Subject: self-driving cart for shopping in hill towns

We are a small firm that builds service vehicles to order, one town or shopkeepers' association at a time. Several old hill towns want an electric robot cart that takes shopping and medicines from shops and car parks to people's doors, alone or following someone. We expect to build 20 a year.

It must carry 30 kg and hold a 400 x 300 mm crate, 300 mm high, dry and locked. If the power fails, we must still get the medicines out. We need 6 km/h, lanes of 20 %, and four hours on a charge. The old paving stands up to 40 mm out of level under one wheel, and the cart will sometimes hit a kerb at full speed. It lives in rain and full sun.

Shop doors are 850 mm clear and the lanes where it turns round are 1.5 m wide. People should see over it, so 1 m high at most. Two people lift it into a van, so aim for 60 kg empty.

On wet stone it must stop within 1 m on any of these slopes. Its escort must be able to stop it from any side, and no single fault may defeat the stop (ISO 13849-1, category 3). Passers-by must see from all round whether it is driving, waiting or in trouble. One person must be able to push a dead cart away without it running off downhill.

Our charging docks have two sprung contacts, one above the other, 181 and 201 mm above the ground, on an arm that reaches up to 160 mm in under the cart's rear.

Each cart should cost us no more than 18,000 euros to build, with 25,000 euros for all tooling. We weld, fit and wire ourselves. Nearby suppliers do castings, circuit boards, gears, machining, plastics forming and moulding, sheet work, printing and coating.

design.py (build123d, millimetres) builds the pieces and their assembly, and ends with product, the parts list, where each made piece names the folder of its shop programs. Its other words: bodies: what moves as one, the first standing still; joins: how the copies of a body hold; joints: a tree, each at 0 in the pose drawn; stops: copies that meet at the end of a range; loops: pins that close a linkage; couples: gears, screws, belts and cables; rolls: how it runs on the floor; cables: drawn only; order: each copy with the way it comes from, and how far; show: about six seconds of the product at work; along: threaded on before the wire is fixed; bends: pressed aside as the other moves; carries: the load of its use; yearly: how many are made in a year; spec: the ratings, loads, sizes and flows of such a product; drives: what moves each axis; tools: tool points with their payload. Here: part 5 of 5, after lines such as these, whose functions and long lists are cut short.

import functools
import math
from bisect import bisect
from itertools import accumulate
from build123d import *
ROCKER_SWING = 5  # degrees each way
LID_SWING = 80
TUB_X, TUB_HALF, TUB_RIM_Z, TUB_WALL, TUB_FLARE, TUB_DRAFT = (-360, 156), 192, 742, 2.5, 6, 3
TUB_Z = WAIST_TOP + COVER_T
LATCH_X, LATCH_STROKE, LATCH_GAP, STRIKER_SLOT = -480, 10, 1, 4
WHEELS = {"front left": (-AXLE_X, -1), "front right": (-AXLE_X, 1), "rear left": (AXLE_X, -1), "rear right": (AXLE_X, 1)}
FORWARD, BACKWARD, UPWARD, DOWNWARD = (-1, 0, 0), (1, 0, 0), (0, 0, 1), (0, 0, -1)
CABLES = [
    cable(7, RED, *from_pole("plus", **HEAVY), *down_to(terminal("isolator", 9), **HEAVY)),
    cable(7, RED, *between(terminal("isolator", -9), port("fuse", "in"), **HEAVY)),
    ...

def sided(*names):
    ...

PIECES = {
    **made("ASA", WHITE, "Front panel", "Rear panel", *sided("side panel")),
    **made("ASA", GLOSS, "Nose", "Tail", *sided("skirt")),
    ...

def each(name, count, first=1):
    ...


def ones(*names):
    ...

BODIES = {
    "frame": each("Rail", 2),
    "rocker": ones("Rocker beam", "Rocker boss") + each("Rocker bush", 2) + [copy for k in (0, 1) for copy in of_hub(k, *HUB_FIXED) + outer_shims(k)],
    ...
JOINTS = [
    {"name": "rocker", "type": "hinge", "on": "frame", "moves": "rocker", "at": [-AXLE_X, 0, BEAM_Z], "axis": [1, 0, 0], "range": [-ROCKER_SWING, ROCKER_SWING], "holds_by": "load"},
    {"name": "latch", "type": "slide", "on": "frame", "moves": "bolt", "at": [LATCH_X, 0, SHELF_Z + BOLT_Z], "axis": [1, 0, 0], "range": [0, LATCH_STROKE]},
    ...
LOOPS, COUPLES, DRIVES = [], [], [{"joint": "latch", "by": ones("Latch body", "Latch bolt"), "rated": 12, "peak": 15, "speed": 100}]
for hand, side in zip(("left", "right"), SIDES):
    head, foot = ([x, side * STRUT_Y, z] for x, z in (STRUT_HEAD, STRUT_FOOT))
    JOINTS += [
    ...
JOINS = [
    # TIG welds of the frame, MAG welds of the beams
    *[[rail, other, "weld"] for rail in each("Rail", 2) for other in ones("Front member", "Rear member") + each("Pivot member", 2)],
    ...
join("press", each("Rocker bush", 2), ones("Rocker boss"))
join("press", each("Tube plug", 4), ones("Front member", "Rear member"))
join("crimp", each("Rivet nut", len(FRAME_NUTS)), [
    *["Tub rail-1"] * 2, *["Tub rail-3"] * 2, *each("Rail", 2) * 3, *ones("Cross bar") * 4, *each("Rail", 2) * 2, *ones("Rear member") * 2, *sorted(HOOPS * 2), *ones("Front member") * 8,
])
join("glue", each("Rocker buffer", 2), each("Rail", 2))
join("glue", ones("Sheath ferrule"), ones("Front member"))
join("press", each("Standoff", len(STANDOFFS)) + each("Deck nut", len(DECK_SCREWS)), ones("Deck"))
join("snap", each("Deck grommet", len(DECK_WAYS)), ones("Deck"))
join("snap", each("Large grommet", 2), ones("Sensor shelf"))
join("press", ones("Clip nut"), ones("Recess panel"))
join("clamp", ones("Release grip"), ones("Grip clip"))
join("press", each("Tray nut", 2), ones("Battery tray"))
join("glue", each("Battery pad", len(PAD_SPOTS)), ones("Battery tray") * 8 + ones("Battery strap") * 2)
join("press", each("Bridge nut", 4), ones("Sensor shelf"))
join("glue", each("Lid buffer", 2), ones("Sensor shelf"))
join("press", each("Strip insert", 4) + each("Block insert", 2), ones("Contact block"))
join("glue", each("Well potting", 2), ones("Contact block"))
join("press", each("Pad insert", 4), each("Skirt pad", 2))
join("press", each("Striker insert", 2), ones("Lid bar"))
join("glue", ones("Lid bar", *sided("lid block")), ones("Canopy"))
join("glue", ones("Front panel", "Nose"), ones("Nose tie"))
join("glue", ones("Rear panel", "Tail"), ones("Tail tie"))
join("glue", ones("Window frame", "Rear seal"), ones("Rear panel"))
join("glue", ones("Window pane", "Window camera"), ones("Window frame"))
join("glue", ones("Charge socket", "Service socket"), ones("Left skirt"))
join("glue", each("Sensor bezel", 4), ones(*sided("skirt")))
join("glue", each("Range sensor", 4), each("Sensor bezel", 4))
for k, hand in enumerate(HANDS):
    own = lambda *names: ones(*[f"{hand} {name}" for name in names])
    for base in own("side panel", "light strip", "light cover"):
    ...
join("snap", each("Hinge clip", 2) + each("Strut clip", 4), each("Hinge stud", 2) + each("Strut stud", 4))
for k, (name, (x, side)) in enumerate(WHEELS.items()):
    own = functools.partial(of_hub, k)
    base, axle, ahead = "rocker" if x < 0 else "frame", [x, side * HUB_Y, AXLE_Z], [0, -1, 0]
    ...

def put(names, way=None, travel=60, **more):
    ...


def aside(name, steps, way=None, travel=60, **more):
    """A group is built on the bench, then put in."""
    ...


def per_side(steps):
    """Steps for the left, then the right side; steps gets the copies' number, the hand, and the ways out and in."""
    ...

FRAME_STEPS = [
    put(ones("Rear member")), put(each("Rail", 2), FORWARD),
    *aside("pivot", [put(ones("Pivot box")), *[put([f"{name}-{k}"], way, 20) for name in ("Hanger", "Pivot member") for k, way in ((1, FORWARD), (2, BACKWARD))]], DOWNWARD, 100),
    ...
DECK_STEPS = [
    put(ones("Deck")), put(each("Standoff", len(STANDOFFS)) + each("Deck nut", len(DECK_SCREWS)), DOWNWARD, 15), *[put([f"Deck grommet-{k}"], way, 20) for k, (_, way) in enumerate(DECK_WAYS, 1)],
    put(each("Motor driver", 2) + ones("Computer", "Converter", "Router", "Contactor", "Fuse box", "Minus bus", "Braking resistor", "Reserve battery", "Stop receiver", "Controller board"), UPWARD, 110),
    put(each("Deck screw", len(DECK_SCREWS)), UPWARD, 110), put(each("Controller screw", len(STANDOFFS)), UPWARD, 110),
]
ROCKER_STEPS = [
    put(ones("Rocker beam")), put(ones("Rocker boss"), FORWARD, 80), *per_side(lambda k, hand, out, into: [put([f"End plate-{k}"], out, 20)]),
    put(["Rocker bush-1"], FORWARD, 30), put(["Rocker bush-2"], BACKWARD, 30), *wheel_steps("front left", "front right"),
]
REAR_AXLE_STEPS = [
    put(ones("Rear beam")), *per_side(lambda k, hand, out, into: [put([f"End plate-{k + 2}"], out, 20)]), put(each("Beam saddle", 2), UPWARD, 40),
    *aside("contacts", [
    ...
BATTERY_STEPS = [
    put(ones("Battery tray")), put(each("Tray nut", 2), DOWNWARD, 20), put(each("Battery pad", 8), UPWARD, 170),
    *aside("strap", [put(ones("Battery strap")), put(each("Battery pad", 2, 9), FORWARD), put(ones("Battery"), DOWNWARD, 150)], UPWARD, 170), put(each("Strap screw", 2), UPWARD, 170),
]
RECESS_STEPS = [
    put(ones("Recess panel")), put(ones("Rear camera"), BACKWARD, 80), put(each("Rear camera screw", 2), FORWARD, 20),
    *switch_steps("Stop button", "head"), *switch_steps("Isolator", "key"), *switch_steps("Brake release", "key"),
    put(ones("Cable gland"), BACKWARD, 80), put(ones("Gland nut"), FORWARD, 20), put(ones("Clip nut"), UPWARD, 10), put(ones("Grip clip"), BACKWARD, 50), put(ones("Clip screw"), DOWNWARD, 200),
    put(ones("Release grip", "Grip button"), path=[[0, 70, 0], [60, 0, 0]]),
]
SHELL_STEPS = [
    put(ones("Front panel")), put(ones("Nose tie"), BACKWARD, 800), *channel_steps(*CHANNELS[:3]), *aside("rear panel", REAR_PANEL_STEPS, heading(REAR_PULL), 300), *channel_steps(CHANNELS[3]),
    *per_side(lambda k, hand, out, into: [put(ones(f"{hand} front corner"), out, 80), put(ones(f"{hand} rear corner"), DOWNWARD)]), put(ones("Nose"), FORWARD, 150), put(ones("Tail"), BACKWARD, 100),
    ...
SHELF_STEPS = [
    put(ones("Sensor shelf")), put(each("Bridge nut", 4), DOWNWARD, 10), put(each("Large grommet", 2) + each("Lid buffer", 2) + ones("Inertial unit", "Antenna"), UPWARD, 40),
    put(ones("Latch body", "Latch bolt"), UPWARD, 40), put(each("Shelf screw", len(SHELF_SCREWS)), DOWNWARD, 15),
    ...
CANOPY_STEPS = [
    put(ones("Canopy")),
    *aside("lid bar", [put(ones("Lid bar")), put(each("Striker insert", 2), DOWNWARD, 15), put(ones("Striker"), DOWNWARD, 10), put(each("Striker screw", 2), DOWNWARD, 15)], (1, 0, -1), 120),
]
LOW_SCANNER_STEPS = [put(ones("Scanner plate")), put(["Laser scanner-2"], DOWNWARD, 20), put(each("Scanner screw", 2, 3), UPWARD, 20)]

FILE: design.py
def hinge_steps(k, hand, out, into):
    arm = [
        put([f"Lid arm-{k}"]), put([f"Hinge bush-{k}", f"Strut stud-{k + 2}"], out, 25), put([f"Stud washer-{k + 4}"], into, 20), put([f"Stud nut-{k + 4}"], into, 20),
        put([f"Strut tube-{k}", f"Strut rod-{k}"], out, 20), put([f"Strut clip-{k + 2}"], FORWARD, 20),
        *aside(f"{hand} lid block", [put(ones(f"{hand} lid block")), put(each("Arm insert", 2, 2 * k - 1), into, 15)], out, 20), put(each("Arm screw", 2, 2 * k - 1), into, 25),
    ]
    hinge = [
        put([f"Hinge plate-{k}"]), put([f"Hinge stud-{k}", f"Strut stud-{k}"], into, 50), put(each("Stud washer", 2, 2 * k - 1), out, 20), put(each("Stud nut", 2, 2 * k - 1), out, 20),
        *aside(f"{hand} arm", arm, into, 50), put([f"Hinge clip-{k}", f"Strut clip-{k}"], FORWARD, 20),
    ]
    return [*aside(f"{hand} hinge", hinge, into, 30), put(each("Plate bolt", 2, 2 * k - 1), into)]

ORDER = [
    *FRAME_STEPS, *aside("deck", DECK_STEPS, path=[[0, 0, 5], [760, 0, 0]]), put(each("Deck bolt", 6), UPWARD),
    *aside("recess", RECESS_STEPS, BACKWARD), put(each("Recess bolt", 2), BACKWARD, 110),
    *aside("front axle", ROCKER_STEPS, DOWNWARD, 100), put(ones("Rocker pin"), FORWARD, 240), put(ones("Rocker washer"), BACKWARD, 40), put(ones("Rocker nut"), BACKWARD, 40),
    *aside("rear axle", REAR_AXLE_STEPS, DOWNWARD, 100), put(each("Beam washer", 4), UPWARD), put(each("Beam bolt", 4), UPWARD, 130),
    put(each("Beam nut", 4), DOWNWARD, 250), *aside("battery", BATTERY_STEPS, DOWNWARD, 280), put(each("Tray bolt", 4), DOWNWARD, 280),
    put(ones("Deck cover"), path=[[0, 0, 40], [-800, 0, 0]]), put(ones("Cargo tub"), UPWARD, 500), put(each("Tub washer", 4), UPWARD, 480), put(each("Tub screw", 4), UPWARD, 480),
    # The hinges are built with the struts run out. A strap from the lid tie to the rear cross bar then draws the arms down, until the canopy's bond has set.
    *per_side(hinge_steps), put(ones("Lid tie"), UPWARD), *per_side(lambda k, hand, out, into: [put([f"Lid tie screw-{k}"], path=[list(Vector(out) * 20.5), [-60, 0, 0]])]),
    *aside("shell", SHELL_STEPS, UPWARD, 800),
    *per_side(lambda k, hand, out, into: [put(each(name, 2, 2 * k - 1), path=[[0, 0, -160], list(Vector(out) * 50)]) for name in ("Belt washer", "Belt bolt")]), put(each("Pad screw", 4), DOWNWARD, 20),
    *aside("shelf", SHELF_STEPS, UPWARD, 250), put(each("Shelf bolt", 4), UPWARD, 250),
    *aside("low scanner", LOW_SCANNER_STEPS, DOWNWARD, 200), put(each("Scanner bolt", 2), DOWNWARD, 200),
    put(ones("Release knob"), DOWNWARD, 200), put(ones("Knob guard"), DOWNWARD, 200), put(each("Security screw", 2), DOWNWARD, 200),
    # The canopy is bonded onto its blocks on shims that set its gaps. Later it comes off by the arms' screws, with the lid open.
    *aside("canopy", CANOPY_STEPS, UPWARD, 300, aside={"Latch bolt-1": [LATCH_STROKE, 0, 0]}),
]

product = {
    "name": "Shopping cart robot",
    "yearly": 20,
    "pieces": PIECES,
    "bodies": BODIES,
    "joins": JOINS,
    "joints": JOINTS,
    "stops": [
        {"joint": "rocker", "at": -ROCKER_SWING, "between": ["Rocker beam-1", "Rocker buffer-1"]},
        {"joint": "rocker", "at": ROCKER_SWING, "between": ["Rocker beam-1", "Rocker buffer-2"]},
        {"joint": "lid", "at": 0, "between": ones("Lid bar", "Lid buffer")},
    ],
    "bends": [[seal, "Canopy-1"] for seal in ones("Rear seal", *sided("shoulder seal"))],
    "loops": LOOPS,
    "couples": COUPLES,
    # Loaded, each wheel needs 6.7 N m on a 20 % slope, of 14 rated, and 28 for the seconds of a turn on the spot on dry paving, of 39 peak.
    # The brakes give 12 N m a wheel: more would pitch the loaded cart forward.
    "drives": DRIVES,
    "rolls": {"along": [-1, 0, 0], "wheels": [[f"{name} wheel", f"Tyre-{k + 1}"] for k, name in enumerate(WHEELS)]},
    "tools": [{"on": "Cargo tub-1", "at": [sum(TUB_X) / 2, 0, TUB_Z + 150], "payload_kg": 30}],
    "carries": [{"on": ["Cargo tub-1"], "newtons": 300}],
    # Rails. 25.6 V battery, isolator, fuse box. Drive rail: 60 A fuse, contactor, two dual drivers, back by the minus bus (10 mm2).
    #   Each motor draws 10.5 A rated and 29 A peak from its 50 A channel; the drivers hold the four together to 60 A from the battery.
    # Control rail: 10 A fuse to the controller board, where each branch has a fuse of its own, under the rating of its smallest contact: the board's 5 V (1 A; the sensors' share 0.5 A),
    #   each light (0.6 A on 1 A), the latch (0.9 A on 2 A), each brake (0.7 A on 1 A), stop channels A and B (5 A, 0.5 A), the contactor's coil with the precharge (1 A), the reserve's charger (1 A),
    #   and the converter (3 A on 5 A), which gives 12 V to computer and router. The computer feeds cameras, scanners and inertial unit by USB.
    # Each wheel has two plugs: an orange cable for the phases (3 x 2.5 mm2), and a twin one, grey to the driver for encoder, Hall sensors and thermistor, red to the controller for the brake.
    # Stop: two channels, each through its own contact of the radio receiver and of the button, in cables of its own. Either one removes the torque and closes the brakes.
    #   A passes the release key too, and feeds the contactor's coil, the precharge and the brakes. B feeds the drivers' torque-off inputs and the coil of the brakes' relay.
    #   Each has its own watchdog chip and transistors. The controller reads both channels and both transistors back, and does not drive while they disagree.
    #   The escort's radio button stops the moving cart from any side, and so does the loss of its signal. Clamp diodes let the coils drop fast; computer and lights stay on.
    #   The controller starts only if the mirror contact has shown the contactor open. It switches the precharge on for 0.5 s at most, and closes the contactor if the drivers' bus has risen;
    #   a resettable fuse of 0.2 A guards the 5 W resistor.
    # Brake release: the key cuts channel A. The reserve battery then opens the brakes (2.7 A on a 4 A fuse, for half an hour) only while the grip's button is held
    #   and the stop button's third contact is closed. A step-up charger puts a half-hour's push back in 8 hours, and the controller reads the reserve's voltage before each trip.
    # CAN (blue) joins controller, drivers, battery and computer. Range and step sensors and the latch's switch end on the controller. The front driver's chopper feeds the resistor.
    # On the controller a TVS array lies behind each CAN plug, and two plugs share a series and size only where their pin-outs are alike.
    # The low scanner guards the way ahead at 210 above the ground. The cart reverses only at a crawl, with the rear camera on the ground behind it.
    # Without power the latch opens by a pull of 10 on the knob under the front member, once the guard and its two security screws are off.
    # The contact strips and the charge socket end on the battery's charge port, which is dead until it finds a charger.
    "cables": CABLES,
    "order": ORDER,
    "show": [
        {"light": True, "seconds": 0.3},
        {"move": {"roll": 600}, "seconds": 2},
        {"move": {"latch": LATCH_STROKE}, "seconds": 0.3}, {"move": {"lid": LID_SWING}, "seconds": 1.4}, {"move": {"lid": 0}, "seconds": 1.2}, {"move": {"latch": 0}, "seconds": 0.2},
        {"move": {"roll": 0}, "seconds": 1.6},
    ],
    "spec": {"size": [987, 732, 903], "grams": 72000, "volts": 25.6, "watts": 190, "run_hours": 4},
}
